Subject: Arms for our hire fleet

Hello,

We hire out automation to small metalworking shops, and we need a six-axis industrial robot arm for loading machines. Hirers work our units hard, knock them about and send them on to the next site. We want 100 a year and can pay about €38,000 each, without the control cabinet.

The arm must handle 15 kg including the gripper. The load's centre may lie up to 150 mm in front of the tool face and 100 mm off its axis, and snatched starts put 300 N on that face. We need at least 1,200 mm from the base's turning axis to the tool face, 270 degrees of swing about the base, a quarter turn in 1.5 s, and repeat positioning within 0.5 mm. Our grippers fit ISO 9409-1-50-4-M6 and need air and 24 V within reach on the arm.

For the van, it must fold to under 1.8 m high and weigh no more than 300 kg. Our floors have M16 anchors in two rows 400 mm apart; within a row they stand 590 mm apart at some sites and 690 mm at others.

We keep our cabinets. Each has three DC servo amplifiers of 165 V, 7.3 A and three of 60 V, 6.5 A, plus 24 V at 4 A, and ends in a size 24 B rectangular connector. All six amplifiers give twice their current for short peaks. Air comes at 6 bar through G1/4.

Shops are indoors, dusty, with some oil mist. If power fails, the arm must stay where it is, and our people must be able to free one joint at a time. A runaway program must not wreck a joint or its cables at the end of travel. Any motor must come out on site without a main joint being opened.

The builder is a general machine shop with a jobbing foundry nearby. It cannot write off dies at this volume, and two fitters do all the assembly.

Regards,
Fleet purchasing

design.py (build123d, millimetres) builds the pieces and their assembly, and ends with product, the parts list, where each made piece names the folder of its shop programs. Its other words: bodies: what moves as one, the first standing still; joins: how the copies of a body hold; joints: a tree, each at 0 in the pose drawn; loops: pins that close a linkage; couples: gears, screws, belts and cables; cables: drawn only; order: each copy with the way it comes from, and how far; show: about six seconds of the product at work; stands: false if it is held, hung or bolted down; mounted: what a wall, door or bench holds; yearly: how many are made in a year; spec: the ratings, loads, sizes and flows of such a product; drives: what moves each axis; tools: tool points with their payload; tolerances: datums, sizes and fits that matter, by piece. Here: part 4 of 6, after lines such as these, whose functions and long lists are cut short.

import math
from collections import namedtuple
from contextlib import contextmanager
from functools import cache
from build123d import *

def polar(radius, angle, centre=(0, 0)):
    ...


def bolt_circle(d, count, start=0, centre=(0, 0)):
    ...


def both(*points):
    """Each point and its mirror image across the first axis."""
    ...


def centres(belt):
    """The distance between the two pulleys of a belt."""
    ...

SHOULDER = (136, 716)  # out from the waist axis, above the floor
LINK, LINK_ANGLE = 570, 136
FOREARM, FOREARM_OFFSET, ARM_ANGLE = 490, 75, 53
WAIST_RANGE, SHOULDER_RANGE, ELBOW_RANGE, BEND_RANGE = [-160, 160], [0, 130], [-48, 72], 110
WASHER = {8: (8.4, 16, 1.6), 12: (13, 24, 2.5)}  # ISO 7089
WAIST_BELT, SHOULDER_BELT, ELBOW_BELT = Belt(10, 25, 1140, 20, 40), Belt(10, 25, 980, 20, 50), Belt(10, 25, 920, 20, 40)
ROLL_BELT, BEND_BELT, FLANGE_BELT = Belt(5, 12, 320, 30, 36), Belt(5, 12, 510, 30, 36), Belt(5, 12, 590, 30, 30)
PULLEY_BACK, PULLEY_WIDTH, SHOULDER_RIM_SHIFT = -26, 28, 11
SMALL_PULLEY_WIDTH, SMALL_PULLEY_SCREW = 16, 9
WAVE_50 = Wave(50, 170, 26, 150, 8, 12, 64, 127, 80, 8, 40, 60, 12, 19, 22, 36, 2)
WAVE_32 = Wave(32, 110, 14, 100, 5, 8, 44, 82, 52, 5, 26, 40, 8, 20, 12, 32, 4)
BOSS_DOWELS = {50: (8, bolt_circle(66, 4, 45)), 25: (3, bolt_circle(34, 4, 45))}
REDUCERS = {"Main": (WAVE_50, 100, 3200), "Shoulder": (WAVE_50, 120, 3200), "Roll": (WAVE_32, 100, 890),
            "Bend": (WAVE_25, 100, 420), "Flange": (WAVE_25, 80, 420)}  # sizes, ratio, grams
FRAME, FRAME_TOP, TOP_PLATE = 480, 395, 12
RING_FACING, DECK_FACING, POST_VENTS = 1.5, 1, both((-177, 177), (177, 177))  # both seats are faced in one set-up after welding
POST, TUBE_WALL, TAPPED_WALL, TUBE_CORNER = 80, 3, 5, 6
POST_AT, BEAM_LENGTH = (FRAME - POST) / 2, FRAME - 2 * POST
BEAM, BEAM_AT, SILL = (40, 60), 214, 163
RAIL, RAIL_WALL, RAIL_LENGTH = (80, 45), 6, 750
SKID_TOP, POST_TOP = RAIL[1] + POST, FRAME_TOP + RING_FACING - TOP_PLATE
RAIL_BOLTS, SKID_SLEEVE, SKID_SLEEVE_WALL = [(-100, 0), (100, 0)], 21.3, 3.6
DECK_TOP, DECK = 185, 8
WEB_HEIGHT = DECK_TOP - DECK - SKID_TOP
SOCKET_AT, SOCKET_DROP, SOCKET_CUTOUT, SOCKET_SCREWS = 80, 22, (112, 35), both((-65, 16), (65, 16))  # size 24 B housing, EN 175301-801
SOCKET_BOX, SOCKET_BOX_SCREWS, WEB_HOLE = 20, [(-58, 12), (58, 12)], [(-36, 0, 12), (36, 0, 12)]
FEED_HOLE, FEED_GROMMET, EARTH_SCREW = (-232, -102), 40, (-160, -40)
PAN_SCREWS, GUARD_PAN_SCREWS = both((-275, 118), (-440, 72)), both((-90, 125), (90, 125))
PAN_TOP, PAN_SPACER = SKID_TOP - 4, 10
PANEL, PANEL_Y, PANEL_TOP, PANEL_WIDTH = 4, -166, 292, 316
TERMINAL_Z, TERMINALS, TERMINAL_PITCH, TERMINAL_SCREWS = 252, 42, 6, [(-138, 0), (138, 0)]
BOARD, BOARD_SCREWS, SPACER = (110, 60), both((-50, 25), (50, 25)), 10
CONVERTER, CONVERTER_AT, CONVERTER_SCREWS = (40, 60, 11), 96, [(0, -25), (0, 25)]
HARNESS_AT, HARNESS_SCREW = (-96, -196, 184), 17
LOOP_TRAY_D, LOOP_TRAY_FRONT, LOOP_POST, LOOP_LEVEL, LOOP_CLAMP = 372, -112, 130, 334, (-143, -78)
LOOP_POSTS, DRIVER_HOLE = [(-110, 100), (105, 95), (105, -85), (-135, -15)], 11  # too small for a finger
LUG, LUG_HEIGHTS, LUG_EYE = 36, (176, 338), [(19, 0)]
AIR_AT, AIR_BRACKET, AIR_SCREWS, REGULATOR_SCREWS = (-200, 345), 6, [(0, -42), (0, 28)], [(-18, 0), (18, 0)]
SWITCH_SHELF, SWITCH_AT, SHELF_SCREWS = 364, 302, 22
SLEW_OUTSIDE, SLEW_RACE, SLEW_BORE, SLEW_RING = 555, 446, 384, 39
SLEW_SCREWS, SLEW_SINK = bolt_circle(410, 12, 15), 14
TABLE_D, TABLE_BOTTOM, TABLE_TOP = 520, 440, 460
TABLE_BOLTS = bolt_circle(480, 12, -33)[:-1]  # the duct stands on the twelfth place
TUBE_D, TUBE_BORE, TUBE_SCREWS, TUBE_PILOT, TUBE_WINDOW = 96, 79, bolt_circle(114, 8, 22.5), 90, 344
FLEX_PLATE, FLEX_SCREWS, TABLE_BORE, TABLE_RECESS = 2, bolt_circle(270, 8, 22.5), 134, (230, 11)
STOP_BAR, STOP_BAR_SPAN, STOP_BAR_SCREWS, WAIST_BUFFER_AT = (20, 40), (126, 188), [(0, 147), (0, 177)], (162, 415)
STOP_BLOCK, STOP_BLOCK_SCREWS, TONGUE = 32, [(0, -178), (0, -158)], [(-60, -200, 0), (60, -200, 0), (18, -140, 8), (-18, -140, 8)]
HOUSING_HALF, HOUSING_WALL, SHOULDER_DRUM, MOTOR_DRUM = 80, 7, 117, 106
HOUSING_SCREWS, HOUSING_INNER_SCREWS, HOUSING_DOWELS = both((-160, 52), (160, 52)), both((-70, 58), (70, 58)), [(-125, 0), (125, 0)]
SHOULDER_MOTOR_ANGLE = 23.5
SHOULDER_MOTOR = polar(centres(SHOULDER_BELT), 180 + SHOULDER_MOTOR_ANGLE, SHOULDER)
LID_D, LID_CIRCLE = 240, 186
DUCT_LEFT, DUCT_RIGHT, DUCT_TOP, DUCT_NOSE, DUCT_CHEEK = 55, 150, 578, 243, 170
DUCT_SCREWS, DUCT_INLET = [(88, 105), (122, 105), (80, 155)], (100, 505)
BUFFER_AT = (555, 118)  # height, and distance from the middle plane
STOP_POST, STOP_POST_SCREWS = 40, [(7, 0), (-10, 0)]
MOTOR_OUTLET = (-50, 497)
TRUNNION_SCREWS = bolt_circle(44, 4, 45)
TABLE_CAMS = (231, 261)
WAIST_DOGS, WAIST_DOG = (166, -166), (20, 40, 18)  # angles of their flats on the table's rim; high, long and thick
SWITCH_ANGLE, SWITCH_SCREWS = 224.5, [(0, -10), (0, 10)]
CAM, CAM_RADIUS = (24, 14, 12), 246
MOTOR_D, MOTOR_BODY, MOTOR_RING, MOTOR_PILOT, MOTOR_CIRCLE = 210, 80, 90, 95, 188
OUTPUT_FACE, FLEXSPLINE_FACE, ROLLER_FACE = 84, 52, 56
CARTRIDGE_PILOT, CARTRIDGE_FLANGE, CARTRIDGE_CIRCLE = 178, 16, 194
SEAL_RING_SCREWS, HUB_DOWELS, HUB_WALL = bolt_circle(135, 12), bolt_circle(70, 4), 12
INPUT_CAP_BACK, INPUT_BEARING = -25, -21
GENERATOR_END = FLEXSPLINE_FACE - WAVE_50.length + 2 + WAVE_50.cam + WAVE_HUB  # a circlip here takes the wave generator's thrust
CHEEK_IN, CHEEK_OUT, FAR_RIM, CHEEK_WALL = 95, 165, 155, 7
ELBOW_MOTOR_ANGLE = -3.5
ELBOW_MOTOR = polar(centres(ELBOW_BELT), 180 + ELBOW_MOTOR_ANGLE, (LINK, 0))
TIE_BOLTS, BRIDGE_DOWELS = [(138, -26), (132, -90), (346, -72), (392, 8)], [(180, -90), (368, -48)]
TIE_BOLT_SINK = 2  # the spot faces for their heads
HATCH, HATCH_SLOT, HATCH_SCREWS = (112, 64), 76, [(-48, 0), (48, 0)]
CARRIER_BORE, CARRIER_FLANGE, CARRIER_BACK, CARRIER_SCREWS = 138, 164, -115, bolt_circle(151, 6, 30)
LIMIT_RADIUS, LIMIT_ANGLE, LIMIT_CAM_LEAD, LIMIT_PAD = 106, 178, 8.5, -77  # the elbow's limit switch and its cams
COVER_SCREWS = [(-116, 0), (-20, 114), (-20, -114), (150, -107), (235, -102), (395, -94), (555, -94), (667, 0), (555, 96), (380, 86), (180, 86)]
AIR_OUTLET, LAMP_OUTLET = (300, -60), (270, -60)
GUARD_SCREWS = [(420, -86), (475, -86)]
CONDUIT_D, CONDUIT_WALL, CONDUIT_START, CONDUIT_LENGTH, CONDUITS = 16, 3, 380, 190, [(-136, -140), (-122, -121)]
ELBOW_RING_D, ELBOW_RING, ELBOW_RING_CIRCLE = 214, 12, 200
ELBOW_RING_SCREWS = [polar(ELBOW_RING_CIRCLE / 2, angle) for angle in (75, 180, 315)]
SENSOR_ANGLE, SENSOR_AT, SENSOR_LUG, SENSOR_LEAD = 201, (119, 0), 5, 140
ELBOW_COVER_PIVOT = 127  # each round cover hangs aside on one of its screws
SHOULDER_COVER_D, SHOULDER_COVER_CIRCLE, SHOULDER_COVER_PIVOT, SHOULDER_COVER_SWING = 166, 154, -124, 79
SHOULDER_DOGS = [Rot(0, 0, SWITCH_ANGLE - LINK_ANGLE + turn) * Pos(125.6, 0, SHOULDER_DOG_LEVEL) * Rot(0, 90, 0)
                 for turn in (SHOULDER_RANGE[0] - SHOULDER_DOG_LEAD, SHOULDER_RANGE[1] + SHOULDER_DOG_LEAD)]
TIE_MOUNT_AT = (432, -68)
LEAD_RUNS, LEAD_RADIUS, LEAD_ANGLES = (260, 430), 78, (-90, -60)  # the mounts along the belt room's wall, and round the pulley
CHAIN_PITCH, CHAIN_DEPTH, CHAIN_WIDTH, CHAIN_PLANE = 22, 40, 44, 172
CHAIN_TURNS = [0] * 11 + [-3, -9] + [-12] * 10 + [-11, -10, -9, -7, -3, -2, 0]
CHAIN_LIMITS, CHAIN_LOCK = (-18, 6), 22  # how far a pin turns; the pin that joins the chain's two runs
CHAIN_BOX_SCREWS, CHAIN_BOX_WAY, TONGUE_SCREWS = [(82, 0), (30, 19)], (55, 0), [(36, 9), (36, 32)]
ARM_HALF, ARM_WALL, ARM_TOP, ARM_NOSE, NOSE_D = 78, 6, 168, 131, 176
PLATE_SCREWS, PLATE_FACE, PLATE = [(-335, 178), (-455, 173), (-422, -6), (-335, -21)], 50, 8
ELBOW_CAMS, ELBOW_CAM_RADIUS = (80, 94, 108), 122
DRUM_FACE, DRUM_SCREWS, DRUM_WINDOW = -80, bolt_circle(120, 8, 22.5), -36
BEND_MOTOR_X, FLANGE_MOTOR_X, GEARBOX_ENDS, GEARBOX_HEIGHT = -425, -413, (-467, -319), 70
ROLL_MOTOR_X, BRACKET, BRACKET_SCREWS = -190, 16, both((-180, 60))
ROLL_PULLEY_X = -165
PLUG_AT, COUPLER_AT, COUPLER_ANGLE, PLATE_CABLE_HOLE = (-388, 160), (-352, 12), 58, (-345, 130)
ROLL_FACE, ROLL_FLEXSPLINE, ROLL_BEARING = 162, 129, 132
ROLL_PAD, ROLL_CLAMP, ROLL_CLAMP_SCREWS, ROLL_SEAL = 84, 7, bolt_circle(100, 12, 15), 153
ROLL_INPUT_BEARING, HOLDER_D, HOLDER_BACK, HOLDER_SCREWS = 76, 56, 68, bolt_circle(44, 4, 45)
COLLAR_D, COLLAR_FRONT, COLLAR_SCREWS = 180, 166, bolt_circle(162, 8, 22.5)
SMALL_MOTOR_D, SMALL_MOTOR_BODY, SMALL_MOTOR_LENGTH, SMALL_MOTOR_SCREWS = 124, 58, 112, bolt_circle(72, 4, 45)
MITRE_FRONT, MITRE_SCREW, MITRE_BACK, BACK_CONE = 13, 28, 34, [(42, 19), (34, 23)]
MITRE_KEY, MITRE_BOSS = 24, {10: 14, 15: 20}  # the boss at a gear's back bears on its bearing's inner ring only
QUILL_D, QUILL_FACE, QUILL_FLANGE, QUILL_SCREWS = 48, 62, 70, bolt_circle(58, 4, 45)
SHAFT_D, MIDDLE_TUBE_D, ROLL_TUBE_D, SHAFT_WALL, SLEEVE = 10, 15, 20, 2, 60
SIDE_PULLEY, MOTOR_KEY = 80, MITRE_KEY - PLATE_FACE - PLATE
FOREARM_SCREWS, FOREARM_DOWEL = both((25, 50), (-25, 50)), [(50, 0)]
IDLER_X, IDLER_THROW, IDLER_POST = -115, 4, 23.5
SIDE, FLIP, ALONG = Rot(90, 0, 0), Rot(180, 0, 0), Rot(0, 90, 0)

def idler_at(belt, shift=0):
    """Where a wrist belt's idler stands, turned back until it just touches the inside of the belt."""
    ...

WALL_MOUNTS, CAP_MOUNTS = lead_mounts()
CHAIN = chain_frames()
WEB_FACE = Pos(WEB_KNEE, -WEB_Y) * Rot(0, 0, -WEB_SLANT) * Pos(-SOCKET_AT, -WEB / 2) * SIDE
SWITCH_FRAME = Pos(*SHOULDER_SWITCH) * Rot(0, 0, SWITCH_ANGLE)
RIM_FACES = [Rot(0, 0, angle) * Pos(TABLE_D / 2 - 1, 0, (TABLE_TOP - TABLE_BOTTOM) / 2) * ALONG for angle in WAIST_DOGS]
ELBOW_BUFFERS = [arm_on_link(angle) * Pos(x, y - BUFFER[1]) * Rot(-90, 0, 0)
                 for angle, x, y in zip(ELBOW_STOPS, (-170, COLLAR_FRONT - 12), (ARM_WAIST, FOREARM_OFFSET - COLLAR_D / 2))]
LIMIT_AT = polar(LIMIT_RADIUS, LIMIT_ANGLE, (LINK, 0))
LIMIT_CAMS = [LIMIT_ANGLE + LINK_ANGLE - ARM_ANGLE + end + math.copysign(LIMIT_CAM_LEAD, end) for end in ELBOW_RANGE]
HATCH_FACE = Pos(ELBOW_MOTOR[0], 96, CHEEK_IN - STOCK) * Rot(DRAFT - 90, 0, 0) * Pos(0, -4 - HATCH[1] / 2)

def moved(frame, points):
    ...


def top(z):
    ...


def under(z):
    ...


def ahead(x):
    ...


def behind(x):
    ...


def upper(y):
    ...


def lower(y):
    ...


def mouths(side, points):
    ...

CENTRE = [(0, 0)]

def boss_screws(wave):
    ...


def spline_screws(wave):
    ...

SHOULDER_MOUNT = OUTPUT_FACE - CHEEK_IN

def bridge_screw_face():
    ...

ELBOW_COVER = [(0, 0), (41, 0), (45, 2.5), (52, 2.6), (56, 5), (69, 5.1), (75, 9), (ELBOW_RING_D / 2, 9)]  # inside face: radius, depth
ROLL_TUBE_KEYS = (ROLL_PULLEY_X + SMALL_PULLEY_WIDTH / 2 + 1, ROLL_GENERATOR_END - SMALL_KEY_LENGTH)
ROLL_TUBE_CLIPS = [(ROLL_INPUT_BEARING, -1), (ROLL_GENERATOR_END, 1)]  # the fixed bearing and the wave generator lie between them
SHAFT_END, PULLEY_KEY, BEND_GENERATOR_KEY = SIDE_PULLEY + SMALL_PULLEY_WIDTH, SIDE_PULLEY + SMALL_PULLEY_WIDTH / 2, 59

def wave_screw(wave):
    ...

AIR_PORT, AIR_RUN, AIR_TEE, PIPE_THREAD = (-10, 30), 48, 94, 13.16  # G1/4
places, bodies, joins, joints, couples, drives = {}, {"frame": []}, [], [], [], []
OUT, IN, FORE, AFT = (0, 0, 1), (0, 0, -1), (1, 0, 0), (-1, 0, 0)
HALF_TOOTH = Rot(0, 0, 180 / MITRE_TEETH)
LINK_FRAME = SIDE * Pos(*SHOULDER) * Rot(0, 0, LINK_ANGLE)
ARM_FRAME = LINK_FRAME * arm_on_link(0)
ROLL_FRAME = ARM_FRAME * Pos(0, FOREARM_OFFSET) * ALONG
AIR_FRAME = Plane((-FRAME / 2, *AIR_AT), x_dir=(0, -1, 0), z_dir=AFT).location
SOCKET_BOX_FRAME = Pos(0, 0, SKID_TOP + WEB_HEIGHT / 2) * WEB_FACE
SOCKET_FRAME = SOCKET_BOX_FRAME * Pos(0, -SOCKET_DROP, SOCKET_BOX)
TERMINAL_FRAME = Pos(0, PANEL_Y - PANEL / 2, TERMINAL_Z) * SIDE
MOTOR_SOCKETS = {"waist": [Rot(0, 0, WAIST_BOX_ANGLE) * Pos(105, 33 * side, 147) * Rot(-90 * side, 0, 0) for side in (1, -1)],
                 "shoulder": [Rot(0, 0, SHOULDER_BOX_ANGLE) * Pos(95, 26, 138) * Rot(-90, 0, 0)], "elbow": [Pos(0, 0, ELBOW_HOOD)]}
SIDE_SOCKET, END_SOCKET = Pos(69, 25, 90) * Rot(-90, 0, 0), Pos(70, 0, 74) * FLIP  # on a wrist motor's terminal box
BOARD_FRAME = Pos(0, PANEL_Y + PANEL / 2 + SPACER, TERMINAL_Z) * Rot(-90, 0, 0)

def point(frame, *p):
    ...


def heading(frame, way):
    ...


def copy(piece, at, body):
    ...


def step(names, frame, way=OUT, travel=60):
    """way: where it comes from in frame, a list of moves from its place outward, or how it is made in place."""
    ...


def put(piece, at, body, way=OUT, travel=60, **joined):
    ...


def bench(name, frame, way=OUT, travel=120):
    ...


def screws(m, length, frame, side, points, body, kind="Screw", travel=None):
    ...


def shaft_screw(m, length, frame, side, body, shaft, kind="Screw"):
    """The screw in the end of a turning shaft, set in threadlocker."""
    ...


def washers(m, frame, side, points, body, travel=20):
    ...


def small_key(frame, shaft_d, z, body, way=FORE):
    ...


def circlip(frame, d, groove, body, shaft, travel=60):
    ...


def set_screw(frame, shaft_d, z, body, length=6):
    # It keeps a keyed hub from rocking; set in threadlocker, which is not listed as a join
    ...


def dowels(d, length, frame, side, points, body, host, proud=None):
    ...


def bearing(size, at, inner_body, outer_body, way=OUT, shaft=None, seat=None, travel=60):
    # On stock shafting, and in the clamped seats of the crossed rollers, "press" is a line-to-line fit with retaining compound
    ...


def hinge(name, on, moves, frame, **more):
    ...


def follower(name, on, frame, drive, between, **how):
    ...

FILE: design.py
def build_frame():
    body = "frame"
    with bench("frame", Pos()):
        plate = put("Top plate", Pos(0, 0, POST_TOP), body)
        posts = {(x, y): put("Front post" if y < 0 else "Rear post", Pos(x * POST_AT, y * POST_AT, SKID_TOP), body, IN, weld=plate) for x, y in both((-1, 1), (1, 1))}
        beams = []
        for turn, ends in ((0, both((1, 1))), (90, [(1, 1), (-1, 1)]), (180, both((-1, 1))), (270, [(1, -1), (-1, -1)])):
            at = Rot(0, 0, turn) * Pos(BEAM_AT, BEAM_LENGTH / 2, POST_TOP - BEAM[1] / 2) * SIDE
            beams.append(put("Beam", at, body, FORE, weld=[plate, *(posts[end] for end in ends)]))
        for turn, beam in ((0, beams[0]), (180, beams[2])):
            put("Switch shelf", Rot(0, 0, turn) * SIDE, body, FORE, weld=beam)
        skids = []
        for x in (-1, 1):
            at = Pos(x * POST_AT, FRAME / 2, SKID_TOP - POST / 2) * SIDE
            skids.append(put("Skid", at, body, (0, -1, 0), weld=[posts[x, 1], posts[x, -1]]))
            for y, _ in RAIL_BOLTS:
                put("Skid sleeve", Pos(x * POST_AT, y, RAIL[1]), body, IN, 90, weld=skids[-1])
            put("Skid cap", at * FLIP, body, weld=skids[-1])
            put("Skid cap", at * Pos(0, 0, FRAME), body, weld=skids[-1])
        sills = [put("Beam", Rot(0, 0, 90 * y) * Pos(BEAM_AT, BEAM_LENGTH / 2, SILL - BEAM[1] / 2) * SIDE, body, FORE, weld=[posts[1, y], posts[-1, y]]) for y in (-1, 1)]
        put("Terminal panel", Plane.YZ.location, body, AFT, 120, weld=sills[0])
        webs = [put("Web", Pos(0, 0, SKID_TOP + WEB_HEIGHT / 2) * turn, body, AFT, 500, weld=skids) for turn in (Pos(), FLIP)]
        deck = put("Deck", Pos(0, 0, DECK_TOP - DECK), body, AFT, 400, weld=webs)
        for x in (-POST_AT, POST_AT):
            rail = Pos(x, 0, RAIL[1]) * Rot(0, 0, 90) * FLIP
            put("Floor rail", rail, body)
            screws(12, 110, rail, top(RAIL_WALL), RAIL_BOLTS, body)
            washers(12, Pos(), top(SKID_TOP), [(x, y) for y, _ in RAIL_BOLTS], body, 26)
            step([copy("Nut M12", Pos(x, y, SKID_TOP + WASHER[12][2]), body) for y, _ in RAIL_BOLTS], Pos(), OUT, 24)
        for x, turn in ((-POST_AT, Pos()), (POST_AT, Rot(0, 180, 0))):
            for z in LUG_HEIGHTS:
                lug = Pos(x, -FRAME / 2, z) * turn * FLIP
                put("Corner lug", lug, body, (0, 1, 0))
                screws(5, 8, lug, upper(3), CENTRE, body)
            screws(5, 10, lug, ahead(21.5), LUG_EYE, body)
            put("Nut M5", lug * mouths(behind(18.5), LUG_EYE)[0], body, travel=9)
        put("Harness clamp", Pos(*HARNESS_AT), body)
        screws(4, 10, Pos(*HARNESS_AT[:2]), top(SILL + PANEL + 5.5), [(0, HARNESS_SCREW)], body, travel=135)
        put("Terminal strip", TERMINAL_FRAME, body, travel=120)
        screws(4, 6, TERMINAL_FRAME, top(1), TERMINAL_SCREWS, body, "Button screw")
        step([copy("Spacer", BOARD_FRAME * Pos(x, y, -SPACER), body) for x, y in BOARD_SCREWS], BOARD_FRAME)
        put("Brake board", BOARD_FRAME, body)
        screws(3, 16, BOARD_FRAME, top(1.6), BOARD_SCREWS, body)
        converter = BOARD_FRAME * Pos(CONVERTER_AT, 0, -SPACER)
        put("Converter", converter, body)
        screws(3, 16, converter, top(CONVERTER[2]), CONVERTER_SCREWS, body)
        put("Socket box", SOCKET_BOX_FRAME, body)
        screws(5, 20, SOCKET_BOX_FRAME, top(SOCKET_BOX - 5.5), SOCKET_BOX_SCREWS, body)
        put("Web plug", Pos(0, 0, SKID_TOP + WEB_HEIGHT / 2) * FLIP * WEB_FACE, body, press=webs[1])  # keeps fingers from the waist belt
        put("Base socket", SOCKET_FRAME, body)
        screws(4, 12, SOCKET_FRAME, top(4), SOCKET_SCREWS, body)
        on_deck, mount = Pos(0, 0, DECK_TOP), Pos(0, 0, DECK_TOP - DECK_FACING)
        put("Bushing 33x40x8", on_deck * Pos(*FEED_HOLE), body, press=deck)
        put("Earth lug", on_deck * Pos(*EARTH_SCREW), body)
        screws(6, 8, on_deck, top(0.8), [EARTH_SCREW], body)
        main_drive("waist", body, "turntable", mount, mount, Pos(-centres(WAIST_BELT), 0, DECK_TOP), WAIST_BELT, WAIST_RANGE, 450, 90)
    step([copy("Loop post", on_deck * Pos(*p), body) for p in LOOP_POSTS], Pos(), OUT, 220)
    tray = on_deck * Pos(0, 0, LOOP_POST)
    with bench("loop tray", tray):
        put("Loop tray", tray, body)
        clamp = Pos(*LOOP_CLAMP) * Rot(0, 0, 90)
        put("Loop clamp", Pos(0, 0, LOOP_LEVEL) * clamp, body)
        screws(4, 12, tray * clamp, top(2 + 5.5), [(0, HARNESS_SCREW)], body)
        put("Nut M4", tray * clamp * Pos(0, HARNESS_SCREW) * FLIP, body)
    screws(5, 8, tray, top(2), LOOP_POSTS, body, "Button screw")
    put("Stop block", Pos(0, 0, FRAME_TOP), body)
    screws(10, 35, Pos(0, 0, FRAME_TOP), top(STOP_BLOCK - 10.5), STOP_BLOCK_SCREWS, body)
    tube = put("Waist tube", Pos(), "turntable", travel=200)
    screws(12, 25, mount, top(OUTPUT_FACE + HUB_WALL), boss_screws(WAVE_50), "turntable")
    put("Cable sleeve", mouths(behind(-TUBE_D / 2), [(0, TUBE_WINDOW)])[0], "turntable", travel=30, press=tube)
    put("Flex plate", Pos(0, 0, TABLE_BOTTOM - FLEX_PLATE), "turntable")
    screws(10, 16, Pos(), top(TABLE_BOTTOM), TUBE_SCREWS, "turntable")
    step([copy("Slewing inner ring", Pos(), body), copy("Slewing outer ring", Pos(), "turntable")], Pos())
    screws(10, 35, Pos(), top(FRAME_TOP + SLEW_RING - SLEW_SINK), SLEW_SCREWS, body)  # tightened once the ring runs true to the waist tube
    for turn in (0, 180):
        shelf = Rot(0, 0, turn) * Pos(SWITCH_AT, 0, SWITCH_SHELF)
        put("Waist switch", shelf, body)
        screws(5, 12, shelf, under(-4), both((0, SHELF_SCREWS)), body)
    put("Air bracket", AIR_FRAME, body)
    screws(5, 12, AIR_FRAME, top(AIR_BRACKET), AIR_SCREWS, body, "Flat screw")
    with bench("air unit", AIR_FRAME, FORE):
        put("Regulator", AIR_FRAME, body)
        put("Filter bowl", AIR_FRAME, body, (0, -1, 0))
        put("Air pipe", AIR_FRAME, body, FORE)
        tee = AIR_FRAME * Pos(AIR_RUN, AIR_PORT[0] + 22, AIR_TEE) * Rot(-90, 0, 0)
        step([copy("Pressure cell", tee, body), copy("Pressure switch", tee, body)], tee)
    screws(5, 60, AIR_FRAME, top(61), REGULATOR_SCREWS, body)


def main_drive(axis, fixed, moving, mount, output, motor, belt, span, rated, speed, **more):
    """Reducer cartridge, motor and belt of axis 1, 2 or 3. output is mount, turned with the link that it drives."""
    shaft_body, rotor_body, size = f"{axis} input", f"{axis} rotor", "Shoulder" if belt == SHOULDER_BELT else "Main"
    face, key = PULLEY_BACK - PULLEY_WIDTH, Pos(0, 0, PULLEY_BACK - PULLEY_WIDTH / 2)
    wave = Pos(0, 0, FLEXSPLINE_FACE)
    with bench(f"{axis} cartridge", mount, OUT, 280):
        housing = put("Reducer housing", mount, fixed)
        with bench(f"{axis} hub", mount):
            hub = put("Output hub", output, moving)
            dowels(8, 16, output, top(OUTPUT_FACE), HUB_DOWELS, moving, hub)
            bearing("RB8016", mount * Pos(0, 0, ROLLER_FACE), moving, fixed, IN, hub, housing)
        seal_ring = put("Seal ring", mount, fixed)
        put("Seal 90x110x8", mount * Pos(0, 0, 74), fixed, press=seal_ring)
        screws(4, 12, mount, top(77.5), SEAL_RING_SCREWS, fixed)
        put("Clamp disc", output * wave, moving, IN, 80)
        with bench(f"{axis} flexspline", mount, IN, 90):
            flexspline = put(f"{size} flexspline", output * wave, moving)
            dowels(8, 20, output * wave, top(0), BOSS_DOWELS[WAVE_50.size][1], moving, flexspline, 12.5)
        screws(12, 25, output * wave, under(-WAVE_50.boss_t), boss_screws(WAVE_50), moving)
        put("O-ring", mount * Pos(0, 0, 14.75), fixed, IN)
        put(f"{size} circular spline", mount * wave, fixed, IN)
        put("O-ring", mount * Pos(0, 0, -12.75), fixed, IN)
        with bench(f"{axis} shaft", mount, IN, 80):
            cap = put("Input cap", mount, fixed)
            tail, _ = bearing("16004", mount * Pos(0, 0, INPUT_BEARING), shaft_body, fixed, seat=cap)
            shaft = put("Input shaft", mount, shaft_body, press=tail)  # a tube through the seal's seat backs the inner ring
            put("Key", mount * Pos(0, 0, 5), shaft_body, FORE)
            generator = put(f"{size} wave generator", mount * wave, shaft_body, travel=80)
            circlip(mount, WAVE_50.shaft, (GENERATOR_END, 1), shaft_body, shaft)
            set_screw(mount * wave, WAVE_50.shaft, wave_screw(WAVE_50), shaft_body, 8)
            bearing("6002", mount * Pos(0, 0, 44), shaft_body, moving, shaft=shaft)  # its outer ring slides into the hub
        put("Seal 20x30x4", mount * Pos(0, 0, INPUT_BEARING) * FLIP, fixed, press=cap)
        screws(8, 45, mount, under(-16.5), spline_screws(WAVE_50), fixed)
        put("Key", mount * key, shaft_body, FORE)
        wheel = put("Shoulder pulley" if belt == SHOULDER_BELT else "Reducer pulley", mount, shaft_body, IN)
        if belt == ELBOW_BELT:
            put("Elbow hub cap", mount * Pos(0, 0, face) * FLIP, shaft_body)
            shaft_screw(6, 30, mount, under(face - 18), shaft_body, shaft)
        else:
            put("Pulley flange", mount * Pos(0, 0, face) * FLIP, shaft_body)
            shaft_screw(6, 16, mount, under(face - 2), shaft_body, shaft, "Button screw")
    screws(8, 25 if belt == WAIST_BELT else 30, mount, top(CARTRIDGE_FLANGE), bolt_circle(CARTRIDGE_CIRCLE, 8, 22.5), fixed)
    ways = {"waist": [(0, 0, 60), (-160, 0, 0)], "shoulder": OUT, "elbow": [(0, 0, 5), polar(240, ELBOW_MOTOR_ANGLE - 90)]}
    with bench(f"{axis} motor", motor, ways[axis], 200):
        stator, armature = copy("Motor stator", motor, fixed), copy("Motor armature", motor, rotor_body)
        rest = [copy(piece, motor, fixed) for piece in ("Motor brake", "Motor encoder", f"{axis.title()} motor hood")]
        step([stator, armature, *rest, *(copy("Motor plug", motor * socket, fixed) for socket in MOTOR_SOCKETS[axis])], motor)
        put("Key", motor * key, rotor_body, FORE)
        pinion = put("Motor pulley", motor, rotor_body, IN)
        put("Pulley flange", motor * Pos(0, 0, face) * FLIP, rotor_body)
        shaft_screw(6, 16, motor, under(face - 2), rotor_body, armature, "Button screw")
    motor_screws = bolt_circle(MOTOR_CIRCLE, 4, 45 if belt == ELBOW_BELT else 0)
    washers(8, motor, top(MOTOR_RING), motor_screws, fixed, 110)
    screws(8, 100 if belt == WAIST_BELT else 110, motor, top(MOTOR_RING + WASHER[8][2]), motor_screws, fixed)
    # The endless belt is hooked over the motor's pulley and, with the motor slid in, slipped onto the large pulley, which has no rim;
    # the elbow's goes in with its motor through the hatch
    band = put(f"{axis.title()} belt", motor * Pos(centres(belt), 0, face + 1), fixed, "threaded")
    hinge(axis, fixed, moving, mount * Pos(0, 0, ROLLER_FACE + 8), range=span, **more)
    follower(shaft_body, fixed, mount, axis, [generator, flexspline], ratio=-REDUCERS[size][1], unit=True)
    follower(rotor_body, fixed, motor * Pos(0, 0, MOTOR_BODY / 2), shaft_body, [pinion, wheel], belt=band)
    drives.append({"joint": axis, "by": [stator, armature], "rated": rated, "peak": 2 * rated, "speed": speed, "brake": True})


def build_turntable():
    body, shoulder = "turntable", SIDE * Pos(*SHOULDER)
    post = Pos(DUCT_RIGHT - STOP_POST / 2, BUFFER_AT[1], TABLE_TOP)
    with bench("turntable", Pos()):
        table = put("Table", Pos(0, 0, TABLE_BOTTOM), body)
        dowels(8, 20, Pos(), top(TABLE_TOP), HOUSING_DOWELS, body, table)
        for angle in TABLE_CAMS:  # anvils for the gauge that zeroes the waist
            trip_cam(Rot(0, 0, angle) * Pos(CAM_RADIUS, 0, TABLE_TOP) * Rot(0, 0, 90), body)
        housing = put("Shoulder housing", SIDE, body, (0, 1, 0))
        screws(10, 25, Pos(), under(TABLE_BOTTOM + TABLE_RECESS[1]), HOUSING_INNER_SCREWS, body)
        put("Stop post", post, body)
        screws(10, 35, Pos(), under(TABLE_BOTTOM), HOUSING_SCREWS + moved(post, STOP_POST_SCREWS), body)
        put("Cable duct", SIDE, body, (0, 1, 0), 400)
        screws(8, 35, Pos(), under(TABLE_BOTTOM), [(x, -y) for x, y in DUCT_SCREWS], body)
        put("Stop bar", Pos(), body, IN)
        screws(10, 45, Pos(), under(TABLE_BOTTOM - STOP_BAR[1] + 10.5), STOP_BAR_SCREWS, body)
        for side in (behind(-STOP_BAR[0] / 2), ahead(STOP_BAR[0] / 2)):
            put("Buffer", mouths(side, [WAIST_BUFFER_AT])[0], body)
    overhung = [(x, y) for x, y in TABLE_BOLTS if abs(y) < HOUSING_HALF]
    screws(12, 40, Pos(), top(TABLE_TOP), [p for p in TABLE_BOLTS if p not in overhung], body, travel=200)
    for x, y in overhung:  # these two stand under the housing's drums and take an angled key
        put("Screw M12x40", Pos(x, y, TABLE_TOP), body, [(0, 0, 41), (0, 200, 0)])
    screws(6, 12, Pos(), under(TABLE_BOTTOM - FLEX_PLATE), FLEX_SCREWS, body, travel=290)  # they hold 1900 Nm; the brake gives 1200
    for face in RIM_FACES:  # each stands on the slewing ring, passes 2 from the waist switches and holds the limit switch on past the stop
        put("Waist dog", Pos(0, 0, TABLE_BOTTOM) * face, body, travel=20)
        screws(6, 20, Pos(0, 0, TABLE_BOTTOM) * face, top(WAIST_DOG[2] - 8), CENTRE, body)
    step([copy("Pan spacer", Pos(*p, PAN_TOP), "frame") for p in PAN_SCREWS + GUARD_PAN_SCREWS], Pos(), IN)
    put("Belt pan", Pos(0, 0, PAN_TOP - 2), "frame", IN)
    put("Guard pan", SIDE, "frame", (0, -1, 0))
    screws(5, 65, Pos(), under(PAN_TOP - 2), PAN_SCREWS + GUARD_PAN_SCREWS, "frame")
    put("Buffer", SIDE * Pos(DUCT_RIGHT - 1, *BUFFER_AT) * ALONG, body)
    put("Buffer", Pos(DUCT_RIGHT, *BUFFER_AT[::-1]) * ALONG, body)
    put("Buffer", Pos(DUCT_RIGHT - STOP_POST, *BUFFER_AT[::-1]) * ALONG * FLIP, body)
    mount, motor = Pos(0, 0, SHOULDER_MOUNT) * FLIP, SIDE * Pos(*SHOULDER_MOTOR, HOUSING_HALF) * Rot(0, 0, SHOULDER_MOTOR_ANGLE)
    main_drive("shoulder", body, "link", shoulder * mount, LINK_FRAME * mount, motor, SHOULDER_BELT, SHOULDER_RANGE, 670, 60,
               after={"shoulder cover": -SHOULDER_COVER_SWING})
    put("Bushing 7x14x8", SIDE * Pos(*MOTOR_OUTLET, -HOUSING_HALF) * FLIP, body, press=housing)
    lid = SIDE * Pos(*SHOULDER_MOTOR, -HOUSING_HALF) * FLIP
    put("Belt lid", lid, body)
    screws(5, 12, lid, top(3), bolt_circle(LID_CIRCLE, 4), body, "Button screw")
    switch = SIDE * SWITCH_FRAME * Pos(0, 0, HOUSING_HALF)
    put("Shoulder switch", switch, body, travel=200)
    screws(4, 70, switch, top(60), SWITCH_SCREWS, body)
    put("Trunnion", shoulder, body)
    screws(8, 70, shoulder, top(138), TRUNNION_SCREWS, body)  # tightened through the bearing's bore once both cheeks are on


def trip_cam(at, body):
    put("Trip cam", at, body)
    screws(4, 12, at, top(CAM[2] - 6), CENTRE, body)


def swung_cover(piece, frame, circle, swing, m, length, body, flip=Pos(), t=2, own_body=None, pad=False):
    """A round cover, clamped aside for service by the screw on frame's +x."""
    # All four swing shut once that screw is slackened, and take two more screws; the far wrist cover must be shut before the elbow passes 70.
    pivot = frame * Pos(circle / 2, 0)
    at = pivot * Rot(0, 0, swing) * Pos(-circle / 2, 0) * flip
    with bench(piece.lower(), frame, OUT, 20):
        cover = put(piece, at, own_body or body)
        if pad:
            put("Cover pad", at * FLIP, body, glue=cover)
    screw = put(f"Button screw M{m}x{length}", pivot * Pos(0, 0, t), body, travel=length + 2)
    if own_body:
        hinge(own_body, body, own_body, pivot * Pos(0, 0, t / 2), range=[-swing - 19, 183], holds_by=[screw, cover])

def build_link():
    body, link, arm = "link", LINK_FRAME, ARM_FRAME
    with bench("near cheek", link, OUT, 300):
        cheek = put("Near cheek", link, body)
        for face in SHOULDER_DOGS:  # the steel heads pass 2.4 from the shoulder switch's face, and stay 5 from it within the range
            put("Screw M6x8", link * face, body, travel=10)
        put("Chain box", SIDE * CHAIN[-1], body)
        screws(6, 70, SIDE * CHAIN[-1], under(CHEEK_IN + 10), CHAIN_BOX_SCREWS, body)
        for at, along in zip(WALL_MOUNTS, LEAD_RUNS):
            put("Lead mount", link * at, body, [(0, 0, 60), (0, LINK - along, 0), (-60, 0, 0)], glue=cheek)
        mount = Pos(0, 0, CHEEK_IN) * FLIP
        motor = link * Pos(*ELBOW_MOTOR) * Rot(0, 0, ELBOW_MOTOR_ANGLE) * mount
        # The controller keeps the overhang off the turntable (shoulder 20 forward), and the turned or bent wrist off the link.
        main_drive("elbow", body, "arm", link * Pos(LINK, 0) * mount, arm * mount, motor, ELBOW_BELT, ELBOW_RANGE, 450, 90,
                   after={"shoulder cover": -SHOULDER_COVER_SWING, "shoulder": 20})
        for at in CAP_MOUNTS:
            put("Lead mount", link * at, body, glue="Input cap-3")
        put("Belt hatch", link * HATCH_FACE, body)
        screws(4, 10, link * HATCH_FACE, top(2), HATCH_SCREWS, body, "Button screw")
        put("Finger guard", link * Pos(0, 0, CHEEK_IN - 3), body, IN)
        screws(4, 10, link, under(CHEEK_IN - 3), GUARD_SCREWS, body, "Flat screw")
    bearing("6013", link * Pos(0, 0, 130), "turntable", body, OUT, seat=cheek)
    with bench("arm housing", arm, IN, 200):
        put("Arm housing", arm, "arm")
        for angle in ELBOW_CAMS:  # reference marks: they pass 2.2 under the elbow switch at 29, 43 and 57 degrees
            trip_cam(arm * Rot(0, 0, angle) * Pos(ELBOW_CAM_RADIUS, 0, ARM_HALF) * Rot(0, 0, 90), "arm")
        for angle in LIMIT_CAMS:
            trip_cam(arm * Rot(0, 0, angle) * Pos(LIMIT_RADIUS, 0, LIMIT_PAD) * Rot(0, 0, 90) * FLIP, "arm")
        drum = put("Elbow drum", arm, "arm", IN, 120)
        screws(8, 20, arm, under(-84.5), DRUM_SCREWS, "arm")
        _, outer = bearing("61918", arm * Pos(0, 0, -113), "arm", body, IN, drum)
    screws(12, 25, arm * mount, top(OUTPUT_FACE + HUB_WALL), boss_screws(WAVE_50), "arm")
    put("Cable sleeve", arm * Pos(-TUBE_D / 2, 0, DRUM_WINDOW) * Rot(0, -90, 0), "arm", [(0, 0, 45), (14, 0, 0), (0, 230, 0)], press=drum)
    with bench("bridge", link, IN, 250):
        bridge = put("Bridge", link, body)
        for side in (top(CHEEK_IN), under(-CHEEK_IN)):
            dowels(8, 20, link, side, BRIDGE_DOWELS, body, bridge)
        for face in ELBOW_BUFFERS:
            put("Buffer", link * face, body)
        washers(8, link * bridge_screw_face(), top(0), CENTRE, body)
        screws(8, 10, link * bridge_screw_face(), top(WASHER[8][2]), CENTRE, body)
    put("Far cheek", link, body, IN)
    screws(12, 220, link, under(-CHEEK_IN - HUB_WALL + TIE_BOLT_SINK), TIE_BOLTS, body)
    screws(12, 25, link, under(-CHEEK_IN - HUB_WALL), boss_screws(WAVE_50), body)
    put("Bearing carrier", link * Pos(LINK, 0), body, IN, press=outer)
    screws(6, 20, link * Pos(LINK, 0), under(CARRIER_BACK), CARRIER_SCREWS, body)
    put("Trunnion cap", link, "turntable")
    screws(8, 20, link, top(153), CENTRE, "turntable")
    put("Elbow limit switch", link * Pos(*LIMIT_AT, -CHEEK_IN - CHEEK_WALL) * FLIP, body)
    back = -FAR_RIM - 2
    with bench("cheek cover", link, IN):
        put("Cheek cover", link * Pos(0, 0, back), body)
        step([copy("Grommet 6x14x2", link * Pos(*p, back), body) for p in (AIR_OUTLET, LAMP_OUTLET)], link, IN)
    screws(5, 12, link, under(back), COVER_SCREWS[:3] + COVER_SCREWS[7:], body, "Button screw")
    put("Flag plate", link * Pos(0, 0, back - 3), body, IN)
    screws(5, 12, link, under(back - 3), COVER_SCREWS[3:5], body, "Button screw")
    with bench("conduits", link, IN):
        brackets = [link * Pos(x - 8, 0) * ALONG for x, _ in COVER_SCREWS[5:7]]
        put("Conduit bracket", brackets[0], body)
        for y, z in CONDUITS:
            put("Conduit", link * Pos(CONDUIT_START, y, z) * ALONG, body)
        put("Conduit bracket", brackets[1], body)
        for at in brackets:
            for (y, z), side, way in zip(CONDUITS, (upper, lower), (1, -1)):
                screws(4, 12, at, side(y + way * (CONDUIT_D / 2 + 12)), [(-z, 8)], body, "Set screw", 26)
    screws(5, 20, link, under(back - 8), COVER_SCREWS[5:7], body)
    elbow = link * Pos(LINK, 0, CHEEK_OUT - 2) * Rot(0, 0, ELBOW_COVER_PIVOT)
    elbow_ring = put("Elbow ring", elbow, body)
    screws(5, 16, elbow, top(ELBOW_RING - 7), ELBOW_RING_SCREWS, body)
    shield = put("Elbow shield", elbow, body, glue=elbow_ring)
    put("Wiper", elbow * Pos(0, 0, 3), body, press=shield)
    lug = elbow * Rot(0, 0, SENSOR_ANGLE) * Pos(0, 0, ELBOW_RING - SENSOR_LUG - 0.3)
    put("Sensor lug", lug, body)
    screws(5, 10, lug, top(SENSOR_LUG), [(101, 0)], body, "Flat screw")
    put("Elbow switch", lug * Pos(*SENSOR_AT), body, travel=100)
    swung_cover("Elbow cover", elbow * Pos(0, 0, ELBOW_RING), ELBOW_RING_CIRCLE + 2, 180, 5, 12, body, Pos(0, 0, ELBOW_COVER[-1][1]) * FLIP, 1)
    swung_cover("Shoulder cover", link * Pos(0, 0, CHEEK_OUT) * Rot(0, 0, SHOULDER_COVER_PIVOT), SHOULDER_COVER_CIRCLE, SHOULDER_COVER_SWING, 5, 8, body,
                own_body="shoulder cover")
    put("Tie mount", link * Pos(*TIE_MOUNT_AT, CHEEK_OUT) * Rot(0, 0, 55), body, glue=cheek)
    put("Type plate", link * Pos(0, 0, CHEEK_OUT), body, travel=5, glue=cheek)


def build_chain():
    frames = [SIDE * frame * Pos(0, 0, CHAIN_PLANE) for frame in CHAIN]
    put("Chain foot", frames[0], "turntable")
    screws(4, 10, frames[0], upper(CHAIN_DEPTH / 2 + 2), [(-x, z) for x, z in TONGUE_SCREWS], "turntable", "Button screw")
    links = ["turntable", *(f"chain {k}" for k in range(1, len(frames))), "link"]
    for frame, body in zip(frames, links[1:-1]):
        put("Chain link", frame, body, "opened")
    put("Chain head", frames[-1], "link", "opened")
    screws(4, 10, frames[-1], lower(-26), TONGUE_SCREWS, "link", "Button screw")
    pins = list(zip(links, links[1:], [frame * Pos(0, 0, CHAIN_WIDTH / 2) for frame in frames], [0] + CHAIN_TURNS))
    for before, after, pin, turn in pins[:CHAIN_LOCK]:
        hinge(after, before, after, pin, range=[limit - turn for limit in CHAIN_LIMITS])
    for before, after, pin, turn in pins[:CHAIN_LOCK:-1]:
        hinge(before, after, before, pin, range=[turn - limit for limit in CHAIN_LIMITS[::-1]])
    before, after, pin, _ = pins[CHAIN_LOCK]
    return {"between": [before, after], "at": point(pin), "axis": heading(pin, OUT)}


def wrist_motor(at, box_angle, socket, rotor_body, phase=Pos()):
    stator, armature = copy("Wrist stator", at, "arm"), copy("Wrist armature", at * phase, rotor_body)
    rest = [copy("Wrist brake", at, "arm"), copy("Wrist encoder", at, "arm"), copy("Wrist motor hood", at * Rot(0, 0, box_angle), "arm")]
    step([stator, armature, *rest, copy("Wrist motor plug", at * Rot(0, 0, box_angle) * socket, "arm")], at)
    small_key(at * phase, SHAFT_D, MOTOR_KEY, rotor_body)
    return [stator, armature]


def small_wheel(piece, at, shaft_d, body, way=OUT):
    name = put(piece, at, body, way)
    set_screw(at, shaft_d, SMALL_PULLEY_SCREW, body, 12)
    return name


def quill(name, at, fixed, spin=HALF_TOOTH):
    """A mitre gear on its shaft, in two bearings and a flanged sleeve; the gear shows its mate a tooth."""
    spin = at * spin
    with bench(f"{name} quill", at):
        sleeve = put("Quill", at, fixed)
        inner, _ = bearing("6000", at * Pos(0, 0, MITRE_BACK), name, fixed, IN, seat=sleeve)
        shaft = put("Quill shaft", spin, name, travel=80, press=inner)
        bearing("6000", at * Pos(0, 0, QUILL_FACE), name, fixed, OUT, shaft, sleeve)
        for z in (MITRE_KEY, PULLEY_KEY):
            small_key(spin, SHAFT_D, z, name)
        gear = put("Mitre gear", spin, name, IN)
        set_screw(spin, SHAFT_D, MITRE_SCREW, name)
    screws(4, 12, at, top(QUILL_FACE + 3.5), QUILL_SCREWS, fixed)
    return gear


ROLL_MOTOR_FRAME = ROLL_FRAME * Pos(0, centres(ROLL_BELT), ROLL_MOTOR_X) * FLIP
BEND_APEX, FLANGE_APEX = ARM_FRAME * Pos(BEND_MOTOR_X, FOREARM_OFFSET), ARM_FRAME * Pos(FLANGE_MOTOR_X, FOREARM_OFFSET)
REARWARD = ALONG * FLIP  # z toward the back of the arm, a set screw toward the near side
BOX_ANGLES = {"roll": 58, "bend": 225, "flange": 135}


def build_roll():
    roll, wave, shaft_body = ROLL_FRAME, ROLL_FRAME * Pos(0, 0, ROLL_FLEXSPLINE), "roll input"
    with bench("roll cartridge", roll, OUT, 340):
        housing = put("Roll housing", roll, "arm")
        with bench("roll hub", roll):
            hub = put("Roll hub", roll, "forearm")
            dowels(6, 14, roll, top(ROLL_FACE), [(z, y) for y, z in FOREARM_DOWEL], "forearm", hub)
            put("Seal 15x24x5", roll * Pos(0, 0, ROLL_FACE - 1), "forearm", press=hub)
            bearing("RB11012", roll * Pos(0, 0, ROLL_BEARING), "forearm", "arm", IN, hub, housing)
            put("Roll clamp disc", roll, "forearm", IN)
            screws(4, 16, roll, under(ROLL_BEARING - ROLL_CLAMP), ROLL_CLAMP_SCREWS, "forearm", "Flat screw")
            flexspline = put("Roll flexspline", wave, "forearm", IN)
            screws(8, 20, wave, under(-WAVE_32.boss_t), boss_screws(WAVE_32), "forearm")
        put("Roll circular spline", wave, "arm", IN)
        with bench("roll tube", roll, IN):
            tube = put("Roll tube", roll, shaft_body)
            circlip(roll, ROLL_TUBE_D, ROLL_TUBE_CLIPS[0], shaft_body, tube, 270)
            _, outer = bearing("6804", roll * Pos(0, 0, ROLL_INPUT_BEARING), shaft_body, "arm", OUT, tube)
            put("Roll cap", roll, "arm", press=outer)
            holder = put("Seal holder", roll, "arm", IN, 300)
            put("Seal 20x28x4", roll * Pos(0, 0, HOLDER_BACK + 4) * FLIP, "arm", travel=300, press=holder)
            screws(4, 16, roll, under(HOLDER_BACK), HOLDER_SCREWS, "arm")
            for z in ROLL_TUBE_KEYS:
                small_key(roll, ROLL_TUBE_D, z, shaft_body)
            generator = put("Roll wave generator", wave, shaft_body)
            circlip(roll, ROLL_TUBE_D, ROLL_TUBE_CLIPS[1], shaft_body, tube)
            set_screw(wave, ROLL_TUBE_D, wave_screw(WAVE_32), shaft_body)
        screws(5, 30, roll, under(78), spline_screws(WAVE_32), "arm")
    collar = put("Collar", roll, "arm")
    put("Seal 125x150x8", roll * Pos(0, 0, ROLL_SEAL), "arm", press=collar)
    screws(5, 35, roll, top(COLLAR_FRONT - 10), COLLAR_SCREWS, "arm")
    wheel = small_wheel("Roll pulley", roll * Pos(0, 0, ROLL_PULLEY_X + SMALL_PULLEY_WIDTH + 1) * FLIP, ROLL_TUBE_D, shaft_body, [(0, 0, 50), (0, -200, 0)])
    # This bearing stays on the tube when the motor comes out; its outer ring slides into the bracket
    bearing("6804", roll * Pos(0, 0, ROLL_MOTOR_X + BRACKET - 7), shaft_body, "arm", [(0, 0, -50), (0, 200, 0)], tube)
    with bench("roll motor", roll, [(0, 0, -7.5), (0, 200, 0)]):
        put("Roll bracket", roll * Pos(0, 0, ROLL_MOTOR_X), "arm")
        motor = wrist_motor(ROLL_MOTOR_FRAME, BOX_ANGLES["roll"], END_SOCKET, "roll rotor")
        screws(5, 16, ROLL_MOTOR_FRAME, under(8 - BRACKET), SMALL_MOTOR_SCREWS, "arm")
        pinion = small_wheel("Wrist pulley", roll * Pos(0, centres(ROLL_BELT), ROLL_PULLEY_X), SHAFT_D, "roll rotor")
    screws(5, 20, ARM_FRAME, upper(ARM_TOP + 10), BRACKET_SCREWS, "arm")
    # This belt is hung over the roll tube before the bracket goes on, and laid on its pulleys here
    band = put("Roll belt", roll * Pos(0, 0, ROLL_PULLEY_X + 2.5) * Rot(0, 0, -90), "arm", "threaded")
    hinge("roll", "arm", "forearm", roll * Pos(0, 0, ROLL_BEARING + 6), range=[-180, 180])
    follower(shaft_body, "arm", roll * Pos(0, 0, 80), "roll", [generator, flexspline], ratio=-REDUCERS["Roll"][1], unit=True)
    follower("roll rotor", "arm", ROLL_MOTOR_FRAME, shaft_body, [pinion, wheel], belt=band)
    drives.append({"joint": "roll", "by": motor, "rated": 80, "peak": 160, "speed": 150, "brake": True})


def tube_sleeve(apex, body):
    sleeve = put("Tube sleeve", apex, body)
    return bearing("6002", apex * Pos(0, 0, MITRE_BACK), "middle tube", body, IN, seat=sleeve)[0]


def sleeve_screws(apex, body):
    screws(4, 12, apex, top(MITRE_BACK + SLEEVE + 3.5), QUILL_SCREWS, body)


def keyed_gear(apex, shaft_d, body, way, key_way=FORE):
    small_key(apex, shaft_d, MITRE_KEY, body, key_way)
    gear = put("Mitre gear" if shaft_d == SHAFT_D else "Tube gear", apex, body, way, 140)
    set_screw(apex, shaft_d, MITRE_SCREW, body)
    return gear


def rear_plate(piece, side):
    """The motor plate at the near (1) or far (-1) side of the gearbox."""
    plate = put(piece, ARM_FRAME * Pos(0, 0, side * (PLATE_FACE + PLATE / 2) - PLATE / 2), "arm", (0, 0, side))
    put("Bushing 7x14x8", ARM_FRAME * Pos(*PLATE_CABLE_HOLE) * (Pos() if side > 0 else FLIP) * Pos(0, 0, PLATE_FACE + PLATE), "arm", press=plate)


def rear_motor(axis, apex, back):
    """A wrist motor with its mitre gear; its screws go in from the level back."""
    motor = wrist_motor(apex * Pos(0, 0, PLATE_FACE + PLATE), BOX_ANGLES[axis], SIDE_SOCKET, f"{axis} rotor", HALF_TOOTH)
    screws(5, 16, apex, under(back), SMALL_MOTOR_SCREWS, "arm", "Flat screw")
    gear = put("Mitre gear", apex * HALF_TOOTH, f"{axis} rotor", IN)
    set_screw(apex * HALF_TOOTH, SHAFT_D, MITRE_SCREW, f"{axis} rotor")
    return motor, gear


def idler(name, side, belt):
    at = side * Pos(*idler_at(belt), QUILL_FACE)
    with bench(name, at, OUT, 40):
        post = put("Idler post", at, "forearm")
        _, roller = bearing("6804", at * Pos(0, 0, IDLER_POST), "forearm", name, shaft=post)
    screws(4, 30, at, top(IDLER_POST + 0.5), [(0, IDLER_THROW)], "forearm")
    return at * Pos(0, 0, IDLER_POST + 3.5), roller
